Our customers build wafer tools with a clean enclosure, and each needs a port that opens a sealed pod of 25 wafers into it.
We want our own 300 mm FOUP load port, 400 a year.

1. Pod seat to SEMI E57, with the load plane 900 mm high, adjustable by ±10 mm. Door interface to SEMI E62: two keys, turned 90° with at least 1.7 N m each.
2. Ports stand side by side at 505 mm centres, so routine service is from the front.
3. It bolts to a flat wall with six M8 threads, 214 mm either side of centre, at heights of 285, 640 and 1,365 mm. Behind the wall's face it may take 150 mm.
4. Pods weigh up to 10 kg full and 4 kg empty. Neither may shift when its door is pushed home.
5. The pod's door must come back at least 35 mm everywhere before it moves aside, and must then leave the opening free for the tool's robot.
6. A pod is open within 15 s, with every slot checked for a wafer. The port must not close on a wafer that stands out.
7. While drawing a pod in, it presses a trapped hand with no more than 150 N, and backs off.
8. If power or air fails, the port's door must neither drop nor swing open.
9. Nothing may shed particles over the wafers.
10. Supplies: 100 to 240 V, air at 5 to 6 bar, vacuum at -0.7 bar.
11. Two people bring it to the tool, so 75 kg at most. Standing alone, it must not tip at 10° in any direction.
12. Cost to make: 6,000 euros. We are a precision machine and sheet-metal shop, with no money for casting tools or large moulds. Wiring on the port itself may take one hour.

**Design reasoning**

**What the pod, the wall and a hand ask**

The pod is set down with its wafers' axis 236 mm before the port door's face, and must end at 166 mm to meet it. That is 70 mm of docking. The port must then hold the pod, unlatch its door, bring both doors into the tool and lower them.

Three loads matter. The full pod weighs up to 10 kg. The closing door pushes an empty pod, which has only 29 N of weight to resist it, because its 1 kg door hangs on the port. A hand may get between pod and frame.

**Getting two doors out in 150 mm**

A straight draw needs a second guide and drive riding on the lift. It fits the depth, but the price aim counts against it. Tilting needs only a pivot and a cylinder, if the pivot is low enough. With the pivot 100 mm under the door, 35 mm at the lower edge takes asin(35/100) = 20°, and the upper rear edge then reaches about 170 mm behind the wall's face. That fails.

I put the pivot 393 mm under the door's lower edge. Now 6° draws that edge back 393 x sin 6° = 41 mm. The sheet guard around the lowered door ends 118 mm behind the wall's face.

A 25 mm air cylinder works two aluminium bell cranks. At 6 bar it would shut the door with 491 mm² x 0.6 = 295 N, on a lever of 141 mm: 41.6 N m. Less some 2 N m for the door's weight, that is about 73 N at the door's middle, more than an empty pod surely bears. A regulator on the valve terminal therefore gives the closing side 4 bar: (41.6 x 4/6 - 2) / 0.547 = 47 N. Magnets at two stops keep the shut door closed when the air is gone, with 6 N m against its weight's 2 N m.

**Lowering the door and counting wafers**

An air cylinder would be the cheapest lift, but slot checking needs to know the height of each signal. I choose a stepper with encoder on a 16 x 10 ball screw, beside one 15 mm profile rail. At 250 N the screw needs 250 x 10 / (2π x 0.9) = 440 N mm, against the motor's 1.2 N m at standstill. What is left of that at 150 mm/s, or 900 rpm, must be read from its torque curve before release. A ball screw runs back under load, so the motor has a power-off brake.

The lift drops 360 mm. Two sensors on the door's upper edge scan the wafers on the way. They stand on wedges that dip 5.8°, because the door is tilted while they look. A third sensor, over the opening, looks down for wafers that stand out.

**Docking without crushing, holding without slipping**

A 16 mm air cylinder would push 121 N at 6 bar, within the hand limit, but it would let the pod go when the air is vented. I use a small stepper with a self-locking Tr8 x 2 screw. At full current its nut can push 200 N, so the controller holds the motor to 60%, and the nut drives the stage through two springs. Each has 1.2 mm wire, 9.8 mm mean diameter and 14 active coils, hence about 1.57 N/mm. Fitted 24 mm short of their free length, they give at 2 x 24 x 1.57 = 75 N, and reach 113 N after 12 mm more. A sensor sees the nut move against the stage, and the motor turns back.

The pod stands on three hardened 440C pins. A hook slides over the ledge in its base, driven by a 16 mm cylinder at a regulated 2.5 bar: 50 N. The hook's 30° undercut turns this into an estimated 40 N or more downward.

**Turning both keys together**

One motor per key would double the drive and could leave the keys out of step. Instead a single steel rod turns both through yokes. A 22 mm gear motor drives it by belt and an 8 x 2 ball screw. At the current limit the rod pushes 175 N. At both ends of its stroke it acts 24 mm from the keys' axes: 175 x 24 / 2 = 2.1 N m each.

This drive sits inside the 34 mm thick door, which keeps most of its wear from the wafers; gaps of 0.5 mm stay open round the keys. Two silicone cups, 43 mm across the lip, hold the pod's door with up to 1,450 mm² x 0.07 = 100 N each.

**A frame without castings**

A cast frame would need a pattern, and then milling on the same faces. At 400 a year I build from plate, section and sheet:

- **Frame:** a 10 mm plate of 6061 takes the wall's bolts and closes the tool's opening, save for the door's gap and two slots for the lift. Two 6063 channels, 115 mm deep, stiffen its lower half.
- **Shelf:** two 12 mm brackets stand on the channels. The thickness leaves 3 mm of metal beside the M6 threads in their ends.
- **Milled pieces:** plates are held by vacuum and blocks in vises. Inside corners are rounded for the cutter; the door's 28 mm deep pocket has 4.5 mm corners.
- **Covers:** polished 304 sheet where they show, 5052 for the shelf's floor and the rear guard, all 1.5 mm thick and laser-cut.
- **Pins, shafts and keys:** turned from stainless bar.
- **Mould:** only the small cups need one.

**Bringing it to the wall**

Two rear wheels trail in rocking forks. A jack screw bears on each fork, 42 mm of reach swings ±14°, and the wheel moves 42 x sin 14° = 10 mm either way. Two screwed feet do the same in front. The plate's bolt slots are 29 mm long, so an M8 bolt has 21 mm of travel. Two M10 threads behind the header take hoisting eyes.

Two loose struts go with each port, because on its wheels alone it tips backward too soon. Each is a flat of S355 steel, 20 x 8 mm, held to the back of the frame plate by two M8 x 16 hand knobs and bent out to meet the floor 70 mm behind the wheels. The lower knob's 9 mm hole leaves 11 x 8² / 6 = 117 mm³ to bear the bending. Even with all 68 kg on one strut, it sees 667 N x 46 mm / 117 mm³ = 262 MPa there, and the steel yields at 355 MPa. The struts fit at 900 mm load height, so the port is delivered at that height and adjusted once they are off. They must also be off for wheeling: with them on, lifting the front feet sets the port on the struts and raises its wheels.

**Bought units and wiring**

Rails, screws, motors, cylinders, bearings, valves, sensors and the 24 V supply are bought. Stage, carriage and port door each have a junction board, so one cable per board leads on to the controller. Harnesses are made on the bench.

**Order of assembly**

Plate, channels and sill come first, then lift and tilt. The port door is built on the bench and screwed to the cranks. Base, air units, electrics and shelf follow. Harnesses are laid while all is open. Then the door's face, cabinet door, shelf covers, surround and front covers close it. The stage goes on next, and the side covers and rear guard last.

**Check against the brief**

- **Load height, 900 ±10 mm:** met, at wheels, feet and bolt slots. The base rails and cross tubes end 13 mm over the floor, so 3 mm are left at 890 mm, where rails 3 mm deeper would touch. The wheels' forks then clear the floor by 1.6 mm.
- **Pod seat and door interface:** drawn to the standards; to be tested with a master pod.
- **Keys, 90° and 1.7 N m:** met by calculation, 2.1 N m at both ends. Friction of the pins in their yokes, at about 0.15, leaves 2.1 x 0.85 = 1.8 N m, so the torque is to be measured before the current limit is fixed.
- **505 mm centres:** met; 468 mm over deck and screw heads.
- **Service from the front:** met for mains, air, controller, lift grease and cups. The dock drive is slower to reach, as the shelf's top lifts off only after the stage.
- **Wall bolts:** met; the six slots are centred 214 mm either side, at 285, 640 and 1,365 mm. The lower four need a long ball-ended key through the cabinet.
- **150 mm behind the wall:** met, 118 mm.
- **Pod stays put:** to be tested. With its door on the port, an empty pod has 29 + 40 = 69 N on 45° seats, and the dock springs hold 75 N. The magnets' 6 N m add 6 / 0.547 = 11 N just before the door is shut, so 6 bar would push with 73 + 11 = 84 N, too much for both. At the regulator's 4 bar it is 47 N, or 58 N with the magnets. Acting 167 mm above the seats, 58 N tip the pod about its front pin with 9.7 N m, against 29 x 0.12 + 40 x 0.21 = 12 N m from weight and hook. Whether that push still seats the pod's door is to be tested.
- **35 mm draw:** met, 41 mm at the lower edge and more above.
- **Free opening:** met; the lowered door's sensors end over 35 mm below it.
- **15 s:** the moves take 0.2 + 3.5 + 1.2 + 0.8 + 2.4 = 8.1 s. With slow approaches and vacuum I expect 10 s; to be tested.
- **Slot check and protruding wafers:** to be tested.
- **Hand, 150 N:** 75 to 113 N while the springs give; to be tested, because past 12 mm only the sensor's reversal and the motor's limit hold the force down. The outward stroke has no springs. The controller therefore holds the dock motor to 60% of its current both ways, for about 200 x 0.6 = 120 N at the nut; that push is to be measured.
- **Power or air failure:** brake and magnets are provided; their hold is to be tested.
- **Particles:** drives sit below the wafers or inside the door. The door has an open gap of 1.5 mm, 3 mm below, and relies on the tool's outward air flow. To be tested.
- **Supplies:** met. The 24 V supply runs on 100 to 240 V and gives 108 W, against 80 W drawn; the tilt cylinder's closing side and the clamp are regulated to 4 and 2.5 bar, below the 5 bar supplied; the cups' 100 N is reckoned at -0.7 bar.
- **75 kg:** estimated at 67 kg, and 68 kg with the struts; to be weighed.
- **10° standing alone:** met with both struts on. Without them it bears about 7.5° backward, because the wheels cannot reach behind the wall's face. For 10° it must stand on the floor further back by 1,400 x (tan 10° - tan 7.5°) = 63 mm at most, and the struts give 70 mm. Sideways, wheels and feet 203 mm from the middle suffice for a centre of gravity up to 203 / tan 10° = 1,150 mm high; forward, feet 342 mm before the wheels suffice up to 342 / (tan 10° + tan 7.5°) = 1,110 mm. With base, cabinet and shelf all under 900 mm, it lies lower. The struts come off before it is wheeled, and only while both people hold it. From then on it must be steadied until it is bolted to the wall.
- **6,000 euros:** not costed; bought units, shop hours and assembly must be priced before release. Air for tilt and clamp, one motor for both keys and one sheet thickness for the covers serve it.
- **Tooling:** met; no castings and only a small mould.
- **One hour of wiring:** estimated at 45 minutes; to be tested.

The model below has the struts' four threads, but not the struts, which are off when the port is at work.

design.py (build123d, millimetres) builds the pieces and their assembly, and ends with product, the parts list, where each made piece names the folder of its shop programs. Its other words: bodies: what moves as one, the first standing still; joins: how the copies of a body hold; joints: a tree, each at 0 in the pose drawn; stops: copies that meet at the end of a range; loops: pins that close a linkage; couples: gears, screws, belts and cables; springs: their two ends; order: each copy with the way it comes from, and how far; show: about six seconds of the product at work; stands: false if it is held, hung or bolted down; mounted: what a wall, door or bench holds; along: threaded on before the wire is fixed; carries: the load of its use; yearly: how many are made in a year; spec: the ratings, loads, sizes and flows of such a product; drives: what moves each axis; tools: tool points with their payload; unit: two parts of one bought reducer or screw; harnesses: wires and cables with their ends, holds and runs, cut to length. Part 1 of 8:

FILE: design.py
"""300 mm FOUP load port. x to the right, y toward the tool, z up; y = 0 is the port door's face, z = 0 the floor."""

import math
from collections import namedtuple
from functools import cache

from build123d import *


LEFT, RIGHT, FRONT, BACK, DOWN, UP = (Vector(v) for v in ((-1, 0, 0), (1, 0, 0), (0, -1, 0), (0, 1, 0), (0, 0, -1), (0, 0, 1)))
SIDES = (-1, 1)
FROM_BASE = (Align.CENTER, Align.CENTER, Align.MIN)
FROM_TOP = (Align.CENTER, Align.CENTER, Align.MAX)
SKIN = 1.5  # polished stainless covers, bent at one thickness


def facing(point, normal, x_dir=None):
    """A place whose z axis points along the normal."""
    return Plane(origin=point, x_dir=x_dir, z_dir=normal).location


def lying(point, normal, along):
    """The place of a cable's holder on a face; the cable runs along its y."""
    return facing(point, normal, Vector(along).cross(normal))


# ---------------------------------------------------------------- standard faces
LOAD_Z = 900  # SEMI E15.1: load plane
WAFER_Y = -236  # facial datum, undocked
DOCK_STROKE = 70
KINEMATIC_PINS = [(-115, 80), (115, 80), (0, -120)]  # SEMI E57, about the wafers' axis
KINEMATIC_D, KINEMATIC_H = 12, 13
KINEMATIC_FLANK, KINEMATIC_TIP, KINEMATIC_BLEND = 15, 2, 29.5  # radii, and the slope at which they meet: the pod's grooves rest with their apex 14.5 high
DOOR_Z = LOAD_Z + 166.5  # SEMI E62: middle of the port door
DOOR_W, DOOR_H, DOOR_R = 365, 307, 20
KEY_X, KEY_HEAD, KEY_STEM_D, KEY_STEM, KEY_TURN = 129, (5, 4, 13.5), 5, 4.5, 90  # SEMI E62
REGISTRATION = [(-70, 105), (70, -105)]  # SEMI E62, as the operator sees them
REGISTRATION_D, REGISTRATION_PROUD, REGISTRATION_SOCKET = 9, 11, (3, 3.5)
TOOL_SLOTS = [(s * 214, z) for s in SIDES for z in (285, 640, 1365)]  # SEMI E63: six M8, load height +-10
TOOL_SLOT = (29, 9)  # the port is set to height on its jack screws and feet, and then hangs on these bolts

# ---------------------------------------------------------------- frame and covers
FRAME = Pos(0, 0, 0)  # datum of the frame plate and what is fitted to it
HALF = 231  # over the side covers
PLATE_HALF, PLATE_FRONT, PLATE_BACK, PLATE_BOTTOM, PLATE_TOP = 229, -4, 6, 86, 1398
PLATE_T, DOOR_GAP, DOOR_DIP = PLATE_BACK - PLATE_FRONT, 1.5, 1.5  # the gap is wider below, where the pod's door dips as it tilts through
RECESS_W, RECESS_H, RECESS_R, RECESS_Z = 393, 343, 3, 1068.5  # corner radius
SURROUND_W, SURROUND_H, SURROUND_R, SURROUND_FRONT, SURROUND_WALL, SURROUND_FLANGE = 424, 377, 4.5, -34, 10, 3
APRON_W, APRON_BOTTOM, APRON_R = 290, 857, 8
SURROUND = Pos(0, PLATE_FRONT, RECESS_Z)
COVER_FRONT, COVER_BOTTOM, COVER_TOP, COVER_GAP = -30.5, 846.5, 1283, 1.5
COVER_POSTS = [(s * x, z) for x, z in ((214, 871), (214, 1260.5)) for s in SIDES]
FRONT_COVER = Pos(0, COVER_FRONT, RECESS_Z)
HEADER_W, HEADER_BOTTOM, HEADER_TOP = 466, 1285, 1401
HEADER_POSTS = [(s * 215, 1323) for s in SIDES]
HEADER = Pos(0, COVER_FRONT, HEADER_BOTTOM)
LAMPS, LAMP_PITCH, LAMP_W, LAMP_H, LAMP_Z = 8, 38, 31, 15, 1268.5
LAMP_XS = [(k - (LAMPS - 1) / 2) * LAMP_PITCH for k in range(LAMPS)]
LAMP_POST_X, LAMP_BAR, LAMP_MASK_T, LENS_T, LENS_SEAT = 157, (326, 21), 15, 3, 1.2
BOARD_T, BOARD_POST = 1.6, 8
LAMP_BOARD = facing((0, PLATE_FRONT - BOARD_POST, LAMP_Z), FRONT, RIGHT)
LAMP_MASK = LAMP_BOARD * Pos(0, 0, BOARD_T)
LAMP_TAIL, LAMP_PLUG_X = 16, -169  # the board runs on to the left for its header
GROMMET_D, GROMMET_BORE = 8, 4
FRAME_GROMMET = facing((0, PLATE_FRONT, 1300), FRONT)  # for the lead of the protrusion sensor
HOIST_M, HOIST_POINTS = 10, [facing((s * 170, PLATE_FRONT, 1375), FRONT) for s in SIDES]  # behind the header, for two swivel eyes
STRUT_M, STRUT_POINTS = 8, [facing((s * 216, PLATE_BACK, z), BACK) for s in SIDES for z in (150, 220)]  # for two loose struts, on which the port stands before it is at the wall

COLUMN_INNER, COLUMN_OUTER, COLUMN_FRONT, COLUMN_TOP, COLUMN_WALL = 171.5, HALF - SKIN, -119, 727, 6
COLUMN_INSIDE = COLUMN_FRONT + COLUMN_WALL
COLUMN_NOTCH = (190, 104)  # the front flange's lower inner corner is cut away to here
BOLT_WAY_X, BOLT_WAY = 204, (TOOL_SLOT[0], 14)  # behind the cabinet door: the tool's lower bolts go in from the front, on a long ball-ended key
BOLT_WAY_ZS = sorted({z for _, z in TOOL_SLOTS if z < COLUMN_TOP})
SIDE_COVER_RETURN, SIDE_COVER_BOTTOM, SIDE_COVER_TOP = 219, 85, 725
SIDE_COVER_SCREWS = [(-44, 705), (-73, 705), (-73, 580), (-44, 212), (-73, 212), (-73, 141)]
SILL_Z, SILL_T, SILL_FRONT = 106, 8, -115.5
SILL_WING, SILL_GAP, SILL_NOTCH = COLUMN_OUTER - COLUMN_WALL, 0.5, (24, 14)  # its wings pass the backing bars, and are screwed to the columns' webs
SILL = Pos(0, PLATE_FRONT, SILL_Z)
ENTRY, ENTRY_SLOT = Pos(150, -50, SILL_Z + SILL_T), (64, 28)  # the fab's cables and tubes come up through it, with their plugs
KICK_HALF, KICK_TOP, KICK_RETURN = 171, 199, -88
KICK = Pos(0, COLUMN_FRONT, SILL_Z - SKIN)
BAR_D, BAR_L, BAR_FLAT, BAR_Y = 32, 248, 14, -104  # rests in the tool's saddle while the port is bolted on
BAR = Pos(0, BAR_Y, SILL_Z - SKIN - BAR_FLAT)
GUARD_HALF, GUARD_FLANGE, GUARD_BACK, GUARD_BOTTOM, GUARD_TOP = 190, 204, 123.5, 120, 860
GUARD = Pos(0, PLATE_BACK, GUARD_BOTTOM)

# ---------------------------------------------------------------- base
RAIL_INNER, RAIL_OUTER, BASE_FRONT, BASE_BACK, BASE_BOTTOM, BASE_TOP, BASE_T = 174, 232, -380, -45, 13, 62, 2.5  # 3 over the floor at the lowest load height
RAIL_X, RAIL_ROOM = (RAIL_INNER + RAIL_OUTER) / 2, RAIL_OUTER - RAIL_INNER - 2 * BASE_T
CROSS_TUBE, CROSS_TUBE_YS = (20, 10, 1.5), (BASE_FRONT + 10, -100)
FOOT_Y, FOOT_D, FOOT_H, FOOT_STUD = -360, 25, 12, 35  # it screws 10 in and 10 out
FOOT_SCREW, FOOT_BLOCK_YS, FOOT_BLOCK_Z, FOOT_HEEL = (-340, 20), (-14, 28), 24, (14, 11)  # the block bears on the rail's web, and its heel takes the screw
FOOT_BLOCKS = [Pos(s * RAIL_X, FOOT_Y, FOOT_BLOCK_Z) for s in SIDES]
WHEEL_D, WHEEL_W, WHEEL_BORE, AXLE_Y, AXLE_D = 48, 20, 8.1, -60, 12  # each wheel trails in a fork that rocks on an axle
WHEEL_Y = PLATE_BACK - WHEEL_D / 2  # as far back as the tool's wall allows
FORK_GAP, FORK_EAR, FORK_R, FORK_TOP, FORK_BRIDGE, FORK_SWING = 21, 9, 12, 33, (26, 7.5), 14  # the bridge begins so far behind the axle, and is so thick
FORK_W, FORK_REACH = FORK_GAP + 2 * FORK_EAR, WHEEL_Y - AXLE_Y
FORK_HORN, FORK_HORN_R = (-24, 27.5), 3  # hoisted, the fork hangs with it on the rail's web
JACK_Y, JACK_L, JACK_TRAVEL = -22, 150, (-11.3, 7.6)  # it stands in the sill's wing and on the fork's bridge, and is turned from the cabinet: load height +-10
AXLES = [facing((s * RAIL_X, AXLE_Y, WHEEL_D / 2), RIGHT) for s in SIDES]
FORKS = [Pos(axle.position) for axle in AXLES]
WHEELS = [facing((s * RAIL_X, WHEEL_Y, WHEEL_D / 2), RIGHT) for s in SIDES]
RAIL_BLOCK_Y, RAIL_BLOCK_L, RAIL_BLOCK_Z = -155, 60, 15
BRACKET_X, BRACKET_W, BRACKET_EDGE, BRACKET_TOP, BRACKET_BOLT_Z = 208, 20, 1.5, 190, 104
BRACKET_TOP_Y, BRACKET_LOW_Y, BRACKET_TOE_Y = -154, -181, -184
BRACKET_NOTCH_Y, BRACKET_NOTCH = -163, (76, 88)
BRACKET_SCREW_Z, BACKING, BACKING_END = 170, (20, 10), 12  # a bar behind the column's flange takes each bracket's bolt
BACKING_BARS = [Pos(s * BRACKET_X, COLUMN_INSIDE + BACKING[1] / 2, BRACKET_BOLT_Z) for s in SIDES]
BASE_BOLT_YS = (-173, -137)
TRAY_HALF, TRAY_T, TRAY_FRONT_Z, TRAY_BEND_Y, TRAY_TOP, TRAY_BACK = 173, 3, 28.5, -132, 100, -105
TRAY_SLOPE = math.degrees(math.atan2(TRAY_TOP - TRAY_FRONT_Z, TRAY_BEND_Y - BASE_FRONT))
TRAY_L = math.hypot(TRAY_TOP - TRAY_FRONT_Z, TRAY_BEND_Y - BASE_FRONT)
TRAY_NOTCH_W, TRAY_NOTCH_AT, TRAY_HOLES_AT, TRAY_HOLE_X, TRAY_SKIRT_AT = 260, 230, 195, 12, (28, 250)  # along the slope
TRAY = Pos(0, BASE_FRONT, TRAY_FRONT_Z) * Rot(TRAY_SLOPE, 0, 0)
TRAY_BLOCK, TRAY_BLOCK_Y = (20, 24, 19), -145
TRAY_BLOCK_X = TRAY_HALF + TRAY_BLOCK[0] / 2

# ---------------------------------------------------------------- cabinet door
CABINET_FRONT, CABINET_HALF, CABINET_BOTTOM, CABINET_TOP = -178, 177.5, 196, 722
CABINET = Pos(0, CABINET_FRONT, CABINET_BOTTOM)
HINGE_L, HINGE_LEAF, HINGE_T, HINGE_KNUCKLE, HINGE_PIN, HINGE_ROLL, HINGE_HOLE_X, HINGE_PITCH = 520, 16, 1, 4.5, 2.5, 20, 10, 120
HINGE_AXIS = Vector(-214.5, COLUMN_FRONT - HINGE_KNUCKLE / 2, (CABINET_BOTTOM + CABINET_TOP) / 2)
HINGE_ZS = [HINGE_PITCH * k for k in range(-2, 3)]
CABINET_CORNER = Vector(214, COLUMN_FRONT - HINGE_KNUCKLE)  # where a slant would meet the hinge flange
SLANT = (CABINET_CORNER - Vector(CABINET_HALF, CABINET_FRONT)).normalized()  # along the right slant, toward the column
SLANT_OUT = Vector(SLANT.Y, -SLANT.X)
CABINET_OPENS = 120
LOCK_AT, LOCK_Z, LOCK_D, LOCK_FLAT, LOCK_L, LOCK_CAM = 31, 310, 16, 13.5, 16, (30, 13, 2)
LOCK_GRIP = LOCK_L + 0.2
LOCK = facing(Vector(CABINET_HALF, CABINET_FRONT, LOCK_Z) + SLANT * LOCK_AT, SLANT_OUT, UP)
KEEPER_X, KEEPER_Z, KEEPER_H = 179, LOCK_Z + 13, 28
KEEPER = Pos(KEEPER_X, COLUMN_FRONT, KEEPER_Z)
INTERLOCK_X, INTERLOCK_Z, INTERLOCK, MAGNET_AT = 186, 250, (26, 13, 36), 7  # the magnet lies so much further along the slant than the lock, 4 from its switch
SERVICE_W, SERVICE_H, SERVICE_Z, SERVICE_SCREW_X, SERVICE_SCREW_PITCH = 50, 32, 242.5, -20.5, 44
SERVICE_T, SERVICE_RECESS = 13, 6.5
SERVICE = facing((0, CABINET_FRONT + SKIN, SERVICE_Z), FRONT, RIGHT)

# ---------------------------------------------------------------- cabinet stay: it lies on the cabinet's floor, under the lift's path
STAY_L, STAY_W, STAY_T, STAY_LIFT, STAY_PLAY = 220, 16, 4, 0.5, 0.3  # between its eyes; over the floor; along a bush
STAY_Z, STAY_SLOT_Y = CABINET_BOTTOM + SKIN + STAY_LIFT, -148
STAY_PIVOT = Vector(-135, -133, STAY_Z)
STAY_BUSH_D, STAY_BUSH_BORE, STAY_BUSH_FLANGE, STAY_SLOT_W = 8, 4.2, (12, 1.5), 8.2
STAY_BRACKET_X, STAY_BRACKET_EAR, STAY_BRACKET_T, STAY_BRACKET_R, STAY_BRACKET_SCREWS = -182, (20, 12, 36), 8, 9, (12, 29)
STAY_BRACKET = Pos(STAY_BRACKET_X, COLUMN_FRONT, STAY_Z + STAY_T + STAY_PLAY)
STAY_BUSHES = {"pivot": STAY_BRACKET_T + 2 * STAY_PLAY, "slide": STAY_LIFT + SKIN + STAY_PLAY}  # their shanks' lengths


def stay_slide(angle):
    """Where the stay's free eye stands along the floor's slot, with the door open so far."""
    pivot = HINGE_AXIS + (STAY_PIVOT - HINGE_AXIS).rotate(Axis.Z, angle)
    return Vector(pivot.X + math.sqrt(STAY_L**2 - (pivot.Y - STAY_SLOT_Y) ** 2), STAY_SLOT_Y, STAY_Z)


STAY_SLOT = (round(stay_slide(CABINET_OPENS).X, 1), round(stay_slide(0).X) + 2)  # its left end stops the door
STAY = facing(STAY_PIVOT, UP, stay_slide(0) - STAY_PIVOT)
STAY_EYES = {"pivot": STAY * Pos(0, 0, STAY_T), "slide": STAY * facing((STAY_L, 0, 0), DOWN)}  # where each bush is clamped to the stay

# ---------------------------------------------------------------- shelf
SHELF_BOTTOM, SHELF_TOP, SHELF_FRONT, SHELF_CHAMFER = 727, 846, -481, 44
TOP_POST, DECK_POST = 60, 50
SHELF_Z, SHELF_T = SHELF_TOP - SKIN - TOP_POST, 8  # top of the shelf plate
SHELF = Pos(0, 0, SHELF_Z)
SHELF_WINDOWS = [((-79, -66), (62, 68)), ((41, -66), (138, 68)), ((0, -210), (110, 120)), ((0, -400), (140, 110)), *[((s * x, y), size) for s in SIDES for x, y, size in ((167, -78, (70, 92)), (183, -280, (38, 260)))]]
SHELF_BRACKET_X, SHELF_BRACKET_T, SHELF_BRACKET_END, SHELF_STEP_Y = 217, 12, -428, -125
FLOOR_NOTCH = (360, 27)  # over the cabinet, where the harnesses rise into the shelf
SKIRT = Pos(0, SHELF_FRONT, SHELF_BOTTOM)
SKIRT_SCREW_X, SKIRT_SCREW_Z, SKIRT_BLOCK = 142, 797, (28, 14, 22)
SKIRT_TAB = (-425, -135, 23)  # from, to, width
TOP_POSTS = [(-115, -135), (-115, -285), (115, -135), (115, -235)]  # the stage's lines roll before the last
TOP_RESTS = [(s * x, y) for s in SIDES for x, y in ((215, -72), (215, -190), (215, -305), (121, -50))]  # the top's edges lie on them when it is leant on
TOP = Pos(0, 0, SHELF_TOP)
DECK_BACK, DECK_T, DECK_LIP, DECK_EDGE = -320, 5, 3, 1.5
DECK_POSTS = [(s * 125, y) for s in SIDES for y in (-370, -455)]  # before the loop of the stage's lines
BUTTONS, BUTTON_D, BUTTON_L, BUTTON_HEAD = [(187, -421), (161, -445)], 22, 18, (27, 5)
TAG_Y, TAG_BASE, TAG_TOP, TAG_H = -432.5, (41, 85), (26, 43), 26
TAG = Pos(0, TAG_Y, SHELF_TOP)
ANTENNA_D, ANTENNA_L, ANTENNA_ROOF = 10, 36, 18
PANE_AT, PANE_SIZE, PANE_T, PANE_SLOT = Vector(88, -409, SHELF_TOP), (28, 12), 3, (22, 8)  # the presence sensor's window in the deck

# ---------------------------------------------------------------- rails, sensors, bearings and fittings, as sold
Rail = namedtuple("Rail", "width height waist pitch screw head sink top gap block_w block_l steel_l along across deep")
RAIL_15 = Rail(15, 15, 11, 60, 4, 7.5, 5.3, 28, 4.3, 34, 61.4, 39.4, 26, 26, 5)
MINI_15 = Rail(15, 10, 12.6, 40, 3, 6, 4.5, 16, 4, 32, 58.8, 43.4, 25, 25, 4)
MINI_9 = Rail(9, 6.5, 7.4, 20, 3, 6, 3.5, 10, 2, 20, 28.9, 18.9, 10, 15, 3)
MINI_9_LONG = MINI_9._replace(block_l=39.9, steel_l=29.9, along=16)
SENSOR_D, SENSOR_PITCH, SENSOR_L, SENSOR_GAP, SENSOR_NUT = 5, 0.5, 25, 0.3, (7, 2.5)  # M5 barrel sensors
SHORT_SENSOR_L = 18  # on the lift, so that the lower one's lead turns over the sill
OVERRUN, BUFFER, END_GAP = 1, (8, 2), 2  # past each working end, dock and lift run on so far to a pair of buffers; at that end their sensors have this gap
STOP_BACK = OVERRUN + BUFFER[1]
END_PROUD = STOP_BACK - END_GAP
BEARINGS = {6000: (10, 15.1, 26, 8), 688: (8, 10.6, 16, 5), 686: (6, 8.2, 13, 5)}  # bore, over the inner ring, outside, width
FLANGES, FLANGE_T, FLANGE_ROOM = {688: 18, 686: 15}, 1.1, 1  # the small bearings are flanged, F688 and F686
SEAT_FIT = 0.01  # a bearing's seat in aluminium is so much under its size
G_EIGHTH, ELBOW_REACH, ELBOW_AXIS, FITTING_L, BULKHEAD_L = 9.73, 18, 14, 16.7, 24  # push-in fittings
NIPPLE_M, NIPPLE_THREAD, NIPPLE_FLATS, NIPPLE_H, NIPPLE_AXIS = 6, 5.5, 9, 12.5, 8  # grease nipple, DIN 71412 C
GREASE_PORT, GREASE_WAY = 25, 3  # the port in a lift guide block's end cap: from its middle, bore

# ---------------------------------------------------------------- dock drive
SADDLE_Y, SADDLE = -245, (196, 80, 8)
SADDLE_Z = SHELF_Z + MINI_15.top
DOCK_RAIL_X, DOCK_RAIL_L, DOCK_MID = 80, 160, SADDLE_Y + DOCK_STROKE / 2
DOCK_RAILS = [facing((s * DOCK_RAIL_X, DOCK_MID, SHELF_Z), UP, BACK) for s in SIDES]
DOCK_BLOCKS = [rail * Pos(-DOCK_STROKE / 2, 0, 0) for rail in DOCK_RAILS]
RISER_X, RISER_T, RISER_L, RISER_PITCH = 50, 12, 70, 46
CABLE_SLOT_X, CABLE_SLOT = 85, (DOCK_STROKE + 34, 20)
LOOP_R, LOOP_Y = 55, SADDLE_Y - 37  # the stage's lines roll in this bend, which begins at the saddle's clip
DOCK_AXIS_Z, DOCK_MOTOR_Y, DOCK_LEAD, DOCK_SCREW_L = SHELF_Z + 36.5, -118, 2, 150
DOCK_MOTOR = facing((0, DOCK_MOTOR_Y, DOCK_AXIS_Z), FRONT, RIGHT)
DOCK_MOTOR_SIZE, DOCK_MOTOR_L, DOCK_MOTOR_HOLES, DOCK_MOTOR_PILOT, DOCK_BRACKET_T = 42.3, 40, 31, 22, 8
SADDLE_BACK, SADDLE_TOP = SADDLE_Y + SADDLE[1] / 2, SADDLE_Z + SADDLE[2]
LOOP = Vector(CABLE_SLOT_X + LOOP_R, LOOP_Y - 5, SADDLE_TOP + 7)
DOCK_NUT_FLANGE, DOCK_NUT_CIRCLE, DOCK_NUT_BARREL, DOCK_NUT_BLOCK_T = 3.5, 16, 10.2, 14
DOCK_GIVE, DOCK_SPRING_X, DOCK_SPRING_L, DOCK_SPRING_BORE, DOCK_GUIDE_D = 12, 25, 36, 11.5, 6
DOCK_SPRING = {"wire": 1.2, "outer": 11, "active_coils": 14, "free_length": 60, "fitted_length": DOCK_SPRING_L}
SPRING_BLOCK_HALF, SPRING_BLOCK_BACK, DOCK_FLAG = 36, 14, (4, 1)  # the nut block's flag: thickness, and gap to its sensor
DOCK_NUT_Y = SADDLE_BACK - SPRING_BLOCK_BACK - DOCK_SPRING_L
DOCK_SPRINGS = [facing((s * DOCK_SPRING_X, SADDLE_BACK - SPRING_BLOCK_BACK, DOCK_AXIS_Z), FRONT) for s in SIDES]
OBSTRUCTION = facing((RISER_X - RISER_T / 2 - END_PROUD, DOCK_NUT_Y - DOCK_FLAG[0] / 2, DOCK_AXIS_Z), LEFT)
DOCK_STOP_X, DOCK_STOP = 42, (28, 10, 28)
DOCK_ENDS = [(SADDLE_Y - SADDLE[1] / 2 - STOP_BACK, BACK), (SADDLE_BACK + DOCK_STROKE + STOP_BACK, FRONT)]  # each stop's face, and the way that it looks

# ---------------------------------------------------------------- stage, about the wafers' axis in the load plane
STAGE = Pos(0, WAFER_Y, LOAD_Z)
STAGE_HALF, STAGE_BACK, STAGE_SHOULDER, STAGE_FRONT, STAGE_FRONT_HALF, STAGE_H = 130, 115, -105, -131, 80, 50
NOSE_HALF, SLOPE_DEPTH, HOOD_EDGE = 44.5, 33, 1.5
NOSE_HOLE, NOSE_PLUG = (37, -19), (29, -123)
HOOD_WALL, HOOD_ROOF, HOOD_BOSS, STAGE_BASE_T = 4, 6, 12, 10
HOOD_LEDGE, HOOD_PLAY = 3, 0.1  # the hood rests on the stage base by its nose and a ledge in its back
STAGE_FLOOR = STAGE_BASE_T - STAGE_H
HOOD_SCREW_Z, HOOD_SIDE_SCREWS, HOOD_CORNER_SCREWS = -44.5, (89, -70), (35, 47)
CORNER = Vector(STAGE_FRONT_HALF - STAGE_HALF, STAGE_FRONT - STAGE_SHOULDER).normalized()  # along the right corner face
PIN_SPIGOT, PIN_FILLET, PIN_LEAD_IN = (8, 6), 0.5, 0.7
POD_SENSORS = [(s * x, y) for x, y in ((117, 65), (32, 36), (18, -95)) for s in SIDES]
POD_SENSOR_ROOFS = [roof for roof in (HOOD_BOSS, HOOD_ROOF, HOOD_BOSS) for _ in SIDES]
POD_SENSOR_SUNK = 2  # their cut-off then lies 3 over the load plane, 1 over the base of a pod that is seated
INFO_PAD_X, INFO_PAD_Y, LOCKOUT_D, LOCKOUT_H, LOCKOUT_RELIEF = 70, -96, 5, 10, 1.5
HOOK_Y, HOOK_BASE, HOOK_TOP, HOOK_H, HOOK_EDGE = 70, (50, 52), (39, 38), 12, (1, 4.5)
CLAMP_STROKE, CLAMP_AXIS_Z, NECK = 10, -23, (24, 12)
HOOK_RAMP, HOOK_RAMP_ANGLE = 8, 30  # steep enough to let go of the pod's ledge
SLIDER_FROM, SLIDER_L, SLIDER_H = 18, 40, 14
NECK_Y = SLIDER_FROM + SLIDER_L
CLAMP_RAIL_L, CLAMP_RAIL_Y = 60, 46
CLAMP_RAIL = STAGE * facing((0, CLAMP_RAIL_Y, STAGE_FLOOR), UP, BACK)
CLAMP_BLOCK = CLAMP_RAIL * Pos(SLIDER_FROM + SLIDER_L / 2 - CLAMP_RAIL_Y, 0, 0)
CLAMP_BODY, CLAMP_L, CLAMP_ROD_OUT, CLAMP_HOLES, CLAMP_PORT, CLAMP_BRACKET_T = 29, 45, 4.5, 18, 6, 8  # compact cylinder 16 x 10
CLAMP_BACK_Y = SLIDER_FROM - CLAMP_ROD_OUT - CLAMP_L
CLAMP_CYLINDER = STAGE * facing((0, CLAMP_BACK_Y, CLAMP_AXIS_Z), BACK, DOWN)
CLAMP_SENSORS = [CLAMP_CYLINDER * Pos(x, CLAMP_BODY / 2 - 1.8, z) for x, z in ((-3.5, 6), (3.5, 18))]
CLAMP_LEAD = facing((0, 2, 4), BACK)  # where a sensor's lead leaves it
CLAMP_PORTS = [CLAMP_CYLINDER * facing((0, -CLAMP_BODY / 2, z), FRONT, way) for z, way in ((CLAMP_PORT, DOWN), (CLAMP_L - CLAMP_PORT, DOWN + LEFT / 4))]

# ---------------------------------------------------------------- lift and tilt
LIFT_STROKE, TILT = 360, 6
LIFT_RAIL_L, LIFT_RAIL_Z, LIFT_BLOCK_ZS = 580, 455, (570, 700)
LIFT_RAIL = facing((0, PLATE_FRONT, LIFT_RAIL_Z), FRONT, UP)
LIFT_BLOCKS = [LIFT_RAIL * Pos(z - LIFT_RAIL_Z, 0, 0) for z in LIFT_BLOCK_ZS]
CARRIAGE_HALF, CARRIAGE_BOTTOM, CARRIAGE_TOP, CARRIAGE_T = 35, 505, 760, 12
CARRIAGE_BACK = PLATE_FRONT - RAIL_15.top
CARRIAGE_FRONT = CARRIAGE_BACK - CARRIAGE_T
PIVOT, PIVOT_D, PIVOT_EAR = Vector(0, -15, 520), 10, 20  # under the pod's door, which so dips only 0.25 before it is out of the pod
LIFT_STOP, LIFT_STOP_PITCH, LIFT_SENSOR_Y = (36, 40, 13), 22, -38
LIFT_ENDS = [(CARRIAGE_BOTTOM - LIFT_STROKE - STOP_BACK, UP), (CARRIAGE_TOP + STOP_BACK, DOWN)]
SCREW_X, SCREW_Z, SCREW_L, LIFT_LEAD, SUPPORT_PAD = 100, 310, 444, 10, 10  # ball screw 16 x 10: its shoulder and thread
SUPPORT_W, SUPPORT_AXIS, SUPPORT_EAR, SUPPORT_HOLES = 60, 25, 35, 46  # BK12 and BF12
SCREW_Y = PLATE_FRONT - SUPPORT_PAD - SUPPORT_AXIS
LIFT_SCREW = facing((SCREW_X, SCREW_Y, SCREW_Z), UP, LEFT)  # the supports' feet look to the frame plate
FIXED_SUPPORT_ZS, FREE_SUPPORT_Z = (-8, -21), SCREW_L + 5
COUPLING_Z, LIFT_MOTOR_Z, MOTOR_SHELF_T, SHELF_RELIEF = -72, -82, 10, 12  # from the screw's shoulder
MOTOR_SLOT = 12  # the motor drops out of its coupling, and its shaft leaves to the front
COUPLING = LIFT_SCREW * Pos(0, 0, COUPLING_Z) * Rot(0, 0, 90)  # its screws look to the front
LIFT_MOTOR_SIZE, LIFT_MOTOR_L, LIFT_MOTOR_HOLES, LIFT_MOTOR_PILOT, LIFT_MOTOR_FLANGE = 56.4, 100, 47.14, 38.1, 5
OUTLET, OUTLET_AT = (24, 16, 18), Pos(0, LIFT_MOTOR_SIZE / 2 + 8, 15 - LIFT_MOTOR_L)  # the lift motor's angled cable outlet
NUT_Z, NUT_D, NUT_FLANGE, NUT_CIRCLE, NUT_BRACKET_H = 697, 28, 10, 38, 30
NUT_BRACKET_FRONT, NUT_BRACKET_END, NUT_PLAY = -58, 16, 0.25  # the nut floats in its bracket until it is lined up with the screw
NUT_BRACKET_XS, NUT_BRACKET_ZS = (21, 30), (NUT_Z + 6.5, NUT_Z + NUT_BRACKET_H - 6.5)  # screws on one diagonal, dowels on the other
LIFT_NUT = LIFT_SCREW * Pos(0, 0, NUT_Z - SCREW_Z)
NUT_NIPPLE = Rot(0, 0, 157.5) * facing((23.5, 0, -5.5), RIGHT, FRONT)  # in the rim of the nut's flange, its head to the front
GUIDE_NIPPLES = [facing((0, CARRIAGE_FRONT, z - GREASE_PORT), FRONT, DOWN) for z in LIFT_BLOCK_ZS]  # they feed the guide blocks through the carriage
CHEEK_INNER, CHEEK_T = CARRIAGE_HALF + 1, 10
CHEEK_X = CHEEK_INNER + CHEEK_T / 2
CHEEK_BOTTOM, CHEEK_TOP = 500, 610
PIVOT_BEARINGS = [facing(PIVOT + RIGHT * s * CHEEK_INNER, RIGHT * s) for s in SIDES]
ARM_SLOT_INNER, ARM_SLOT_WS, ARM_SLOT = 34, (28, 24), (128, 618)  # the left one is wider, for the door's lines
LEVER_PIN, CLEVIS_PIN = Vector(0, -146, 573), Vector(0, -66, 748)
TILT_WAY, TILT_SPAN = (LEVER_PIN - CLEVIS_PIN).normalized(), (LEVER_PIN - CLEVIS_PIN).length
TILT_EYE, TILT_ROD_END, ROD_END_L, ROD_END_THREAD = 101, 50, 43, 17  # round cylinder 25 x 25 and its rod end
TILT_OUT = TILT_SPAN - TILT_EYE - TILT_ROD_END - ROD_END_L + ROD_END_THREAD  # how far the rod is out with the door shut
TILT_CYLINDER = facing(CLEVIS_PIN + TILT_WAY * TILT_EYE, TILT_WAY, RIGHT)
TILT_BARREL, TILT_PISTON = 26.5, -57  # the piston's middle, with the rod in
TILT_SENSORS = [TILT_CYLINDER * Pos(0, 0, TILT_PISTON + out) * Rot(0, 0, turn) for out, turn in ((0, 0), (TILT_OUT, -40))]  # door open, door shut
TILT_LEAD = facing((-20, 0, -8), LEFT)  # where a sensor's lead leaves it
TILT_PORTS = [TILT_CYLINDER * facing((0, 15, z), BACK, way) for z, way in ((-8.5, LEFT + DOWN), (-80.5, LEFT))]
ROD_END = facing(LEVER_PIN, TILT_WAY, RIGHT)
CLEVIS_GAP, CLEVIS_EAR, CLEVIS_R, CLEVIS_BASE = 16.4, 8.6, 10, (68, 8, 26)
ARM_W, ARM_T, ARM_WALL, ARM_TOP = 100, 25, 3, 1022
TIE_HOLE, TIE_HOLES = 4.5, 10  # a cable tie goes through two holes so far apart
CHAIN_X, CHAIN_W, CHAIN_H, CHAIN_R, CHAIN_PITCH = -79, 41, 19, 38, 26  # drag chain 15 x 30, R 38
CHAIN_ROOM, CHAIN_HOLE_X, CHAIN_LANE, CHAIN_LANES = (30, 15), 10.5, 6, 5
CHAIN_BEND_Z, CHAIN_FIXED_Z, CHAIN_MOVING_Z = 425, 480, 640
CHAIN = Pos(CHAIN_X, PLATE_FRONT - CHAIN_H / 2 - CHAIN_R, CHAIN_BEND_Z)
CHAIN_END_T, CHAIN_END_GAP, CHAIN_END = 2.5, 0.2, CHAIN * Pos(0, -CHAIN_R, CHAIN_MOVING_Z - CHAIN_BEND_Z)  # the moving end bracket is an outer link
CHAIN_CARRIER_X, CHAIN_CARRIER_T, CHAIN_FRONT = -23, 2, CHAIN_END.position.Y - CHAIN_H / 2 - CHAIN_END_GAP - CHAIN_END_T
CHAIN_FLOOR = (CHAIN_H - CHAIN_ROOM[1]) / 2
COMB_L, COMB_T, COMB_ROOT, COMB_TOOTH = 14, 4.5, 3, (3, 2)  # each end bracket has a comb, to which the lines are tied side by side
COMBS = [lying((CHAIN_X, y + way.Y * COMB_T, z + (CHAIN_PITCH + COMB_L) / 2), way, UP) for y, z, way in ((PLATE_FRONT, CHAIN_FIXED_Z, FRONT), (CHAIN_FRONT, CHAIN_MOVING_Z, BACK))]
CARRIER_TIE = lying((-48, -62, CHAIN_MOVING_Z), LEFT, DOWN)  # on the chain carrier's web, in line with the left slot
CHAIN_NUTS = [facing((CHAIN_X + s * CHAIN_HOLE_X, CHAIN_FRONT - CHAIN_CARRIER_T, CHAIN_MOVING_Z), FRONT, UP) for s in SIDES]

# ---------------------------------------------------------------- port door, about the middle of its face
DOOR = Pos(0, 0, DOOR_Z)
FACE_W, FACE_H, FACE_R, FACE_T = 341, 287, 9, 3
FACE_SCREWS = [(x, s * 135) for x in (-163, 0, 163) for s in SIDES] + [(-163, 63), (163, -63)]
CUP_HOLE, KEY_HOLE = 45, 15
REFLECTOR, REFLECTOR_D = (-117, 105), 41
DOOR_T, DOOR_FLOOR, DOOR_POCKET = 34, 31, (336, 282)
DOOR_ARM_ZS, DOOR_CABLE_Z, DOOR_CABLE_D = (-130, -60), -95, 24
ARM_TIES = [lying((x, DOOR_T + ARM_T - ARM_WALL, z), FRONT, UP) for x, z in ((-12, CHEEK_BOTTOM + 10), (0, 942))]
DOOR_RIM, MAPPER_GROMMETS = (DOOR_H - DOOR_POCKET[1]) / 2, [DOOR * facing((s * 27, 25, DOOR_H / 2), UP) for s in SIDES]
DOOR_ARM_SCREWS = [(s * CHEEK_X, z) for s in SIDES for z in DOOR_ARM_ZS]
DOOR_STOP_X, DOOR_STOP, DOOR_DOWEL_BOSS = 127, (13, 18, 16), 6
CATCH, CATCH_FIT, CATCH_Z = (6, 3), 0.1, -10  # a pair of magnets at each stop: with 6 N m against its weight's 2 they keep the door shut without air
CUPS = [DOOR * facing((x, DOOR_FLOOR, z), FRONT, RIGHT if z > 0 else UP) for x, z in REGISTRATION]  # x: the way of the vacuum port
CUP_SEAT, CUP_PORT = 24, facing((12, 0, 13), RIGHT, UP)  # over the door's floor
CUP_HUB, CUP_SQUEEZED, CUP_THREAD, CUP_RELIEF = 2, 1.6, 7.5, (4.6, 1.5)  # the cup's hub, free and under the pin's collar; the pin's threaded end
KEYS = [DOOR * facing((s * KEY_X, 0, 0), BACK, UP) for s in SIDES]  # z into the door, x along the key's head
KEY_LEVER, KEY_BLOCK_Y, KEY_END = (6, 12), 15, 27
KEY_BEARINGS = [key * facing((0, 0, y), way) for key in KEYS for y, way in ((KEY_BLOCK_Y, UP), (KEY_END, DOWN))]
LATCH_OFFSET = 24  # the levers' pins over the keys, at both ends of the stroke
KEY_CRANK = LATCH_OFFSET * math.sqrt(2)  # a key's torque is the cross rod's force times 24 at both ends, and times 34 halfway
LATCH_STROKE = 2 * LATCH_OFFSET
LATCH_RAIL_Y, LATCH_RAIL_L, LATCH_BLOCK_XS = 27, 150, (-10, 56)
LATCH_RAIL = DOOR * facing((0, LATCH_RAIL_Y, LATCH_OFFSET), FRONT, RIGHT)
LATCH_BLOCKS = [LATCH_RAIL * Pos(x, 0, 0) for x in LATCH_BLOCK_XS]
CROSS_ROD_W, CROSS_ROD_T, CROSS_ROD_TAB, YOKE_HALF = 22, 4, 10, 9
CROSS_ROD_Y = LATCH_RAIL_Y - MINI_9.top - CROSS_ROD_T  # its front face
CROSS_ROD = DOOR * facing((LATCH_OFFSET, CROSS_ROD_Y, LATCH_OFFSET), FRONT, RIGHT)
KEY_LEVERS = [key * Pos(0, 0, KEY_LEVER[0]) * Rot(0, 0, KEY_TURN / 2) for key in KEYS]
LATCH_PIN_D, LATCH_PIN_SPIGOT, LATCH_PINS = 6, 5, [lever * Pos(KEY_CRANK, 0, 0) for lever in KEY_LEVERS]
LATCH_STOP, LATCH_STOP_X, LATCH_SENSOR = (8, 21, 23), LATCH_OFFSET + CROSS_ROD_TAB / 2, (15, 3)
LATCH_AXIS_Y, LATCH_AXIS_Z, LATCH_LEAD, LATCH_SCREW_L, BELT_CENTRES = 17, 58, 2, 85, 35
LATCH_NUT_X, LATCH_BLOCK_T, LATCH_NUT_FLANGE, LATCH_NUT_CIRCLE = 28, 10, 4, 21  # ball screw 8 x 2
LATCH_FOOT, LATCH_FOOT_HOLES, LATCH_FOOT_X = (40, 20, 6), (15, 5), LATCH_NUT_X - LATCH_BLOCK_T / 2  # the nut block's foot: screws on one diagonal, dowels on the other
LATCH_BRACKET_X, LATCH_BRACKET_T, LATCH_WEB = 44, 12, 4
LATCH_SCREW = DOOR * facing((LATCH_BRACKET_X, LATCH_AXIS_Y, LATCH_AXIS_Z), RIGHT, UP)  # z = 0 at its shoulder
LATCH_BEARINGS = [LATCH_SCREW * facing((0, 0, z), way) for z, way in ((0, UP), (LATCH_BRACKET_T, DOWN))]
LATCH_MOTOR = LATCH_SCREW * Pos(BELT_CENTRES, 0, LATCH_BRACKET_T - LATCH_WEB)
LATCH_MOTOR_L, LATCH_MOTOR_CIRCLE, PULLEY_AT, PULLEY_D = 52, 17, LATCH_BRACKET_T + 5, 12.22  # GT2, 20 teeth
PULLEYS = [LATCH_SCREW * Pos(x, 0, PULLEY_AT) for x in (0, BELT_CENTRES)]
EYE, EYE_HOLES = (20, 31, 10.8), (14, 25.4)  # block light sensors: size; holes behind the lens and apart
MAPPER_X, MAPPER_Y, MAPPER_TOE, MAPPER_DIP = 60, 13, 13.5, 5.8  # with the door tilted, each looks level and at the docked wafers' axis
WEDGE_H, WEDGE_EAR, WEDGE_SCREWS = 5, (8, 3), 40
WEDGES = [DOOR * facing((s * MAPPER_X, MAPPER_Y, DOOR_H / 2), UP, FRONT) * Rot(0, 0, -s * MAPPER_TOE) for s in SIDES]
WEDGE_TOP = Pos(0, 0, WEDGE_H) * Rot(0, MAPPER_DIP, 0)
MAPPERS = [wedge * WEDGE_TOP for wedge in WEDGES]
PROTRUSION = facing((0, PLATE_BACK, 1240), BACK, DOWN)

# ---------------------------------------------------------------- pod presence: a beam from under the deck to the door's reflector
BEAM_AIM, BEAM_BACK = 10, 35  # it meets the reflector so far over its middle, and starts so far before the window
BEAM = (DOOR.position + Vector(REFLECTOR[0], 0, REFLECTOR[1] + BEAM_AIM) - PANE_AT).normalized()
PANE = facing(PANE_AT, UP, Vector(BEAM.X, BEAM.Y))
PRESENCE = facing(PANE_AT - BEAM * BEAM_BACK, -Plane(PANE).y_dir, BEAM) * Pos(0, 0, -EYE[2] / 2)
SENSOR_BRACKET_W, SENSOR_BRACKET_H, SENSOR_BRACKET_FOOT, SENSOR_BRACKET_T, SENSOR_AIM = 28, 48, 22, 3, 2.5  # a slot in each leg lets the beam be aimed
SENSOR_BRACKET = PANE * Pos(-(BEAM_BACK + EYE_HOLES[0]) * math.hypot(BEAM.X, BEAM.Y), EYE[2] / 2, SHELF_Z - SHELF_TOP)

# ---------------------------------------------------------------- controls and air
GEAR_INNER, GEAR_OUTER, GEAR_BOTTOM, GEAR_TOP, GEAR_T, GEAR_X = 58, 192, 250, 680, 4, 116
GEAR_SCREW_X, ELECTRICS_Y, ELECTRICS_TOP = 182, COLUMN_FRONT - GEAR_T, 705  # the electrics plate lies on the column's front, and comes out with supply and controller
SUPPLY, SUPPLY_HOLES = (129, 97, 30), (105, 77)
POWER = facing((-GEAR_X, ELECTRICS_Y, 345), FRONT, DOWN)
SUPPLY_PITCH = 9.5
SUPPLY_TERMINALS = {name: POWER * Pos(SUPPLY[0] / 2 - 8.5, 3.5 + SUPPLY_PITCH * k, 18) for k, name in enumerate(("L", "N", "PE", "-V1", "-V2", "+V1", "+V2"), -3)}
GEAR_SLOT, GEAR_BUSH = (76, 28), facing((-124, ELECTRICS_Y, 429), FRONT, UP)  # the controller's lower leads pass behind the supply
CONTROLLER_SIZE, CONTROLLER_HOLES = (100, 200), [(s * 45, y) for s in SIDES for y in (-95, 0, 95)]
CONTROLLER = facing((-GEAR_X, ELECTRICS_Y - BOARD_POST, 550), FRONT, RIGHT)
PLUG_PITCH = 11
PLUGS = {name: (PLUG_PITCH * (column - 3.5), y) for column, headers in enumerate([  # its headers, in eight columns
    {"lamps": 78, "protrusion": 60, "service": -84}, {"antenna": 85, "load button": 75, "unload button": 65}, {"undocked": 84, "transport": -73}, {"door": 77, "tilt": 57, "host": -82},
    {"stage": 77, "presence": 59, "interlock": -84}, {"air switches": 89, "valves": 71, "lift motor": -75}, {"dock motor": 81, "power": -84}, {"lift up": 84, "docked": 72, "lift down": -84},
]) for name, y in headers.items()}
REGULATOR, AIR_MODULE = facing((106, COLUMN_INSIDE, 400), FRONT, RIGHT), 26  # the shut-off valve is screwed to its right, the dump valve flanged to its left
AIR_NIPPLE, AIR_NIPPLE_PITCH = (9.7, 6), 0.907  # G1/8
SHUT_OFF_PORT, PRESSURE_PORT = facing((20, 0, 24), RIGHT), Pos(-20 - AIR_MODULE / 2, 0, 44)
REGULATOR_EARS, DUMP_EAR_X = (26, 28), -39
AIR_IN, AIR_OUT = (facing((s * (20 + AIR_MODULE / 2), -s * 20, 24), FRONT * s) for s in (1, -1))
VALVES, VALVE_XS = facing((GEAR_X, COLUMN_INSIDE, 545), FRONT, RIGHT), (-12, 0, 12)  # tilt, vacuum, clamp
VALVE_MAINS = [VALVES * facing((x, -40, 15), FRONT) for x in VALVE_XS]  # air, vacuum, exhaust
VALVE_OUTLETS = [VALVES * facing((VALVE_XS[k], 40, z), BACK) for k, z in ((0, 10), (0, 20), (1, 15), (2, 10), (2, 20))]
VACUUM_SWITCH = facing((GEAR_X, COLUMN_INSIDE, 645), FRONT, RIGHT)
SWITCH_PORTS = [VACUUM_SWITCH * facing((0, s * 15, 15), BACK * s) for s in SIDES]

AIR_SOCKETS = {  # the unit's place, the socket's foot on it, the plug and its pins
    "Valve terminal": (VALVES, facing((-20, 24, 16), LEFT, BACK), "Micro-Fit 2x3"),
    "Vacuum switch": (VACUUM_SWITCH, facing((-15, -9, 27), LEFT, BACK), "JST PA 3"),
    "Pressure switch": (REGULATOR, facing((-33, 14, 50), BACK, RIGHT), "JST PA 3"),
    "Dump valve": (REGULATOR, facing((-30, -36, 26), UP, RIGHT), "JST PA 2"),
}
DOCK_SOCKET = facing((-DOCK_MOTOR_SIZE / 2, 0, 5 - DOCK_MOTOR_L), LEFT, BACK)
SOCKET_H, SOCKET_WALL = 7, 0.8
SOCKET_ROOM = {"Micro-Fit 2x3": (10.2, 7.2), "JST PA 3": (8.3, 5.6), "JST PA 2": (6.3, 5.6), "JST PH 6": (14.1, 4.8)}
PANEL_T, PANEL_Z, PANEL_ZS, PANEL_TAB, PANEL_SCREW_X = 4, 272, (228, 308), (272, 320), 184  # the connections face the front, behind the cabinet door
PANEL = facing((0, COLUMN_FRONT - PANEL_T, PANEL_Z), FRONT, RIGHT)
INLET, INLET_CUT, INLET_HOLES = PANEL * Pos(120, 0), (27.5, 47.5), 40  # IEC 60320 C14
INLET_TABS, INLET_TAB_PITCH, BOOT_L, BOOT_NOTCH = Pos(0, 8, -32), 8, 44, 8  # flag receptacles go on its three tabs, and their wires leave the boot downward
ROCKER, ROCKER_TILT = INLET * Pos(0, 14, 2), 9
DSUB = {9: (17, 25), 15: (25.3, 33.3), 25: (39, 47)}  # D-sub: shell length, screws apart
DSUB_PITCH, DSUB_BACK = 1.38, 9  # from pin to pin, in two rows; to the ends of the solder cups
HOST_SOCKET, TRANSPORT_SOCKET = (PANEL * Pos(x, 0) * Rot(0, 0, 90) for x in (68, 86))
SERVICE_SOCKET = SERVICE * Pos(2, 0, -SERVICE_RECESS)
BULKHEADS = [PANEL * Pos(159, z) * Rot(0, 0, 90) for z in (20, -4, -28)]  # air, vacuum, exhaust
BULKHEAD_D, BULKHEAD_PITCH, BULKHEAD_NUT = 14, 1, (17, 4)
UNION_MOUTH = facing((0, 0, -BULKHEAD_L), DOWN)

# ---------------------------------------------------------------- earth, cable holders and junction boards
NUTS = {3: (5.5, 2.4), 4: (7, 3.2), 5: (8, 4.7)}  # ISO 4032: across flats, high
EARTH_WASHER, BOND_WASHER = (5.3, 10, 0.6), (4.3, 8, 0.5)  # serrated: their teeth bite through the anodising
LUG_T, LUG_L, LUG_AXIS = 0.8, 17, 1.65  # ring lugs
EARTH = Pos(-113, -81, SILL_Z + SILL_T + EARTH_WASHER[2])  # the stud in the sill; the inlet's lug has a nut of its own
EARTH_NUTS = [EARTH * Pos(0, 0, k * NUTS[5][1] + lugs * LUG_T) for k, lugs in enumerate((0, 1, 4))]
EARTH_LUGS = [EARTH * Pos(0, 0, nuts * NUTS[5][1] + k * LUG_T) * Rot(0, 0, turn) for k, (nuts, turn) in enumerate(((1, 30), (2, 205), (2, 160), (2, 85)))]  # inlet, supply, cabinet door, frame plate
FRAME_EARTH = facing((-104, PLATE_FRONT, 170), FRONT, DOWN)
FRAME_LUG = FRAME_EARTH * Pos(0, 0, EARTH_WASHER[2])
BOND, BOND_L, BOND_FLANGE = facing((-140, CABINET_FRONT + SKIN, 214), BACK, LEFT + UP), 12, 1  # the cabinet door's weld stud
BOND_NUTS = [BOND * Pos(0, 0, BOND_FLANGE + k * (NUTS[4][1] + LUG_T)) for k in (0, 1)]
BOND_LUG = BOND_NUTS[0] * Pos(0, 0, NUTS[4][1])
CLIP_T, CLIP_W, CLIP_REACH = 1.2, 10, 8  # loop clips; the cable runs along their y, and the screw lies so far from their bore
CLIP_POST, POSTED_CLIPS = 25, ("Mains", "Hinge", "Loop")  # these stand on a standoff
CLIPS = {  # bore, places
    "Mains": (6, [lying((INLET.position.X, COLUMN_FRONT + CLIP_POST, 237), BACK, UP)]),
    "Supply": (5, [lying((-62, ELECTRICS_Y, z), FRONT, DOWN) for z in (272, 418)]),
    "Hinge": (6, [lying((-173, ELECTRICS_Y - CLIP_POST, 440), FRONT, DOWN)]),
    "Loop": (10, [lying((CABLE_SLOT_X + 2 * LOOP_R, -235, SHELF_Z + CLIP_POST), UP, BACK)]),
    "Saddle": (10, [lying((CABLE_SLOT_X, LOOP_Y + CLIP_W / 2, SADDLE_TOP), UP, FRONT)]),
    "Cheek": (9.5, [lying((-CHEEK_INNER - CHEEK_T, y, z), LEFT, way) for y, z, way in ((-30, 550, FRONT), (22, 512, UP))]),  # before and behind the frame plate's slot
    "Lamp": (7.5, [lying((-224, PLATE_FRONT, z), FRONT, UP) for z in range(850, 1241, 130)]),
}
MOUNT, MOUNT_FLOOR, MOUNT_SEAT, MOUNT_TUNNEL = (15, 10, 7.5), 2.2, 6.5, (5, 4.5, 6)  # screwed saddles for cable ties; the tie's tunnel: wide, from, to
RISERS, RISER_ROW = ("header", "shelf", "lift", "stage", "air", "dock motor", "end sensors"), (-168, 17, 695)  # the harnesses that leave the controller upward: first x, pitch, z
MOUNTS = {  # the screws' length, and each mount by what it holds
    "Frame": (8, {
        **{f"chain {k}": lying((CHAIN_X, PLATE_FRONT, z), FRONT, DOWN) for k, z in enumerate((705, 565), 1)},
        **{f"protrusion {k}": lying((x, PLATE_FRONT, FRAME_GROMMET.position.Z), FRONT, RIGHT) for k, x in enumerate((-180, -45), 1)}}),
    "Sill": (8, {
        **{f"{name} {k}": lying((x, y, SILL_Z + SILL_T), UP, RIGHT) for name, y, right in (("signal", -94, 22), ("motor", -76, 10), ("mains", -58, 30)) for k, x in enumerate((-58, right), 1)},
        "mains 3": lying((104, -93, SILL_Z + SILL_T), UP, RIGHT + FRONT / 3)}),
    "Electrics": (6, {
        **{name: lying((RISER_ROW[0] + k * RISER_ROW[1], ELECTRICS_Y, RISER_ROW[2]), FRONT, UP) for k, name in enumerate(RISERS)},
        "mains": lying((-144, ELECTRICS_Y, 259), FRONT, RIGHT + UP)}),
    "Drop": (6, {f"{name} {k}": lying((x, COLUMN_FRONT, z), BACK, DOWN) for name, x in (("motor", -116), ("signal", -134), ("earth", -152)) for k, z in enumerate((370, 259), 1)}),
    "Panel": (6, {name: lying((socket.position.X, COLUMN_FRONT, 235), BACK, UP) for name, socket in (("host", HOST_SOCKET), ("transport", TRANSPORT_SOCKET))}),
    "Pneumatics": (6, {name: lying((x, COLUMN_INSIDE, z), FRONT, UP) for name, x, z in (
        ("air 1", 67, 670), ("air 2", 67, 628), ("air 3", 67, 478), ("tilt", 85, 670), ("clamp", 152, 670), ("hoses 1", 162, 367), ("hoses 2", 162, 440))}),
    "Shelf": (8, {name: lying((x, y, SHELF_Z), UP, way) for name, x, y, way in (
        ("hoses 1", 48, -18, LEFT), ("hoses 2", -37, -28, LEFT + FRONT * 0.7), ("sensors", -38, -62, LEFT), ("header", -185, -18, LEFT + BACK / 2), ("stage", 192, -139, FRONT),
        ("front", 8, -335, LEFT), ("presence", 80, -405, LEFT + BACK), ("buttons", 98, -384, LEFT + BACK / 2))}),
    "Under": (8, {name: lying((x, y, SHELF_Z - SHELF_T), DOWN, way) for name, x, y, way in (
        ("stage 1", -40, -110, RIGHT), ("stage 2", 100, -110, RIGHT), ("air 1", -40, -139, RIGHT), ("air 2", 22, -139, RIGHT),
        ("lift", -121, -75, BACK), ("shelf 1", -143, -185, FRONT), ("shelf 2", -143, -290, FRONT), ("shelf 3", -95, -357, RIGHT + FRONT / 3))}),
    "Stage": (8, {name: lying((x, y, LOAD_Z + STAGE_FLOOR), UP, way) for name, x, y, way in (("slot", CABLE_SLOT_X, -281, FRONT), ("board", -15, -308, LEFT))}),
}
PAD_H, PAD_T = 4, 1.2  # self-adhesive tie mounts, where a screw would come through a face that shows
PADS = {  # size, the piece that they stick on, and each by what it holds
    "Door": (13, "Door body", {name: DOOR * lying((x, DOOR_FLOOR, z), FRONT, way) for name, x, z, way in (
        ("cable", -56, -88, LEFT), ("latched 1", -45, -28, RIGHT), ("latched 2", 45, -28, RIGHT), ("rod 1", -98, -8, UP), ("rod 2", -98, 52, UP), ("motor", -42, 84, RIGHT),
        ("mappers", -44, 125, RIGHT), ("hose 1", 102, -25, UP), ("hose 2", 102, 60, UP), ("hose 3", 55, 115, LEFT))}),
    "Hood": (13, "Stage hood", {name: STAGE * lying((x, y, -HOOD_ROOF), DOWN, way) for name, x, y, way in (
        ("nose", -40, -52, BACK), ("left", -46, 72, BACK), ("right", 24, 98, LEFT), ("last", -76, 99, LEFT))}),
    "Cabinet": (19, "Cabinet door", {name: lying((x, CABINET_FRONT + SKIN, z), BACK, way) for name, x, z, way in (
        ("hinge", -163, 265, DOWN), ("service 1", -120, SERVICE_Z, RIGHT), ("service 2", -55, SERVICE_Z, RIGHT))}),
    "Kick": (19, "Kick panel", {"interlock": lying((132, COLUMN_FRONT + SKIN, KICK_TOP - 13), BACK, UP)}),  # keeps the interlock's cable off the panel's edge
}
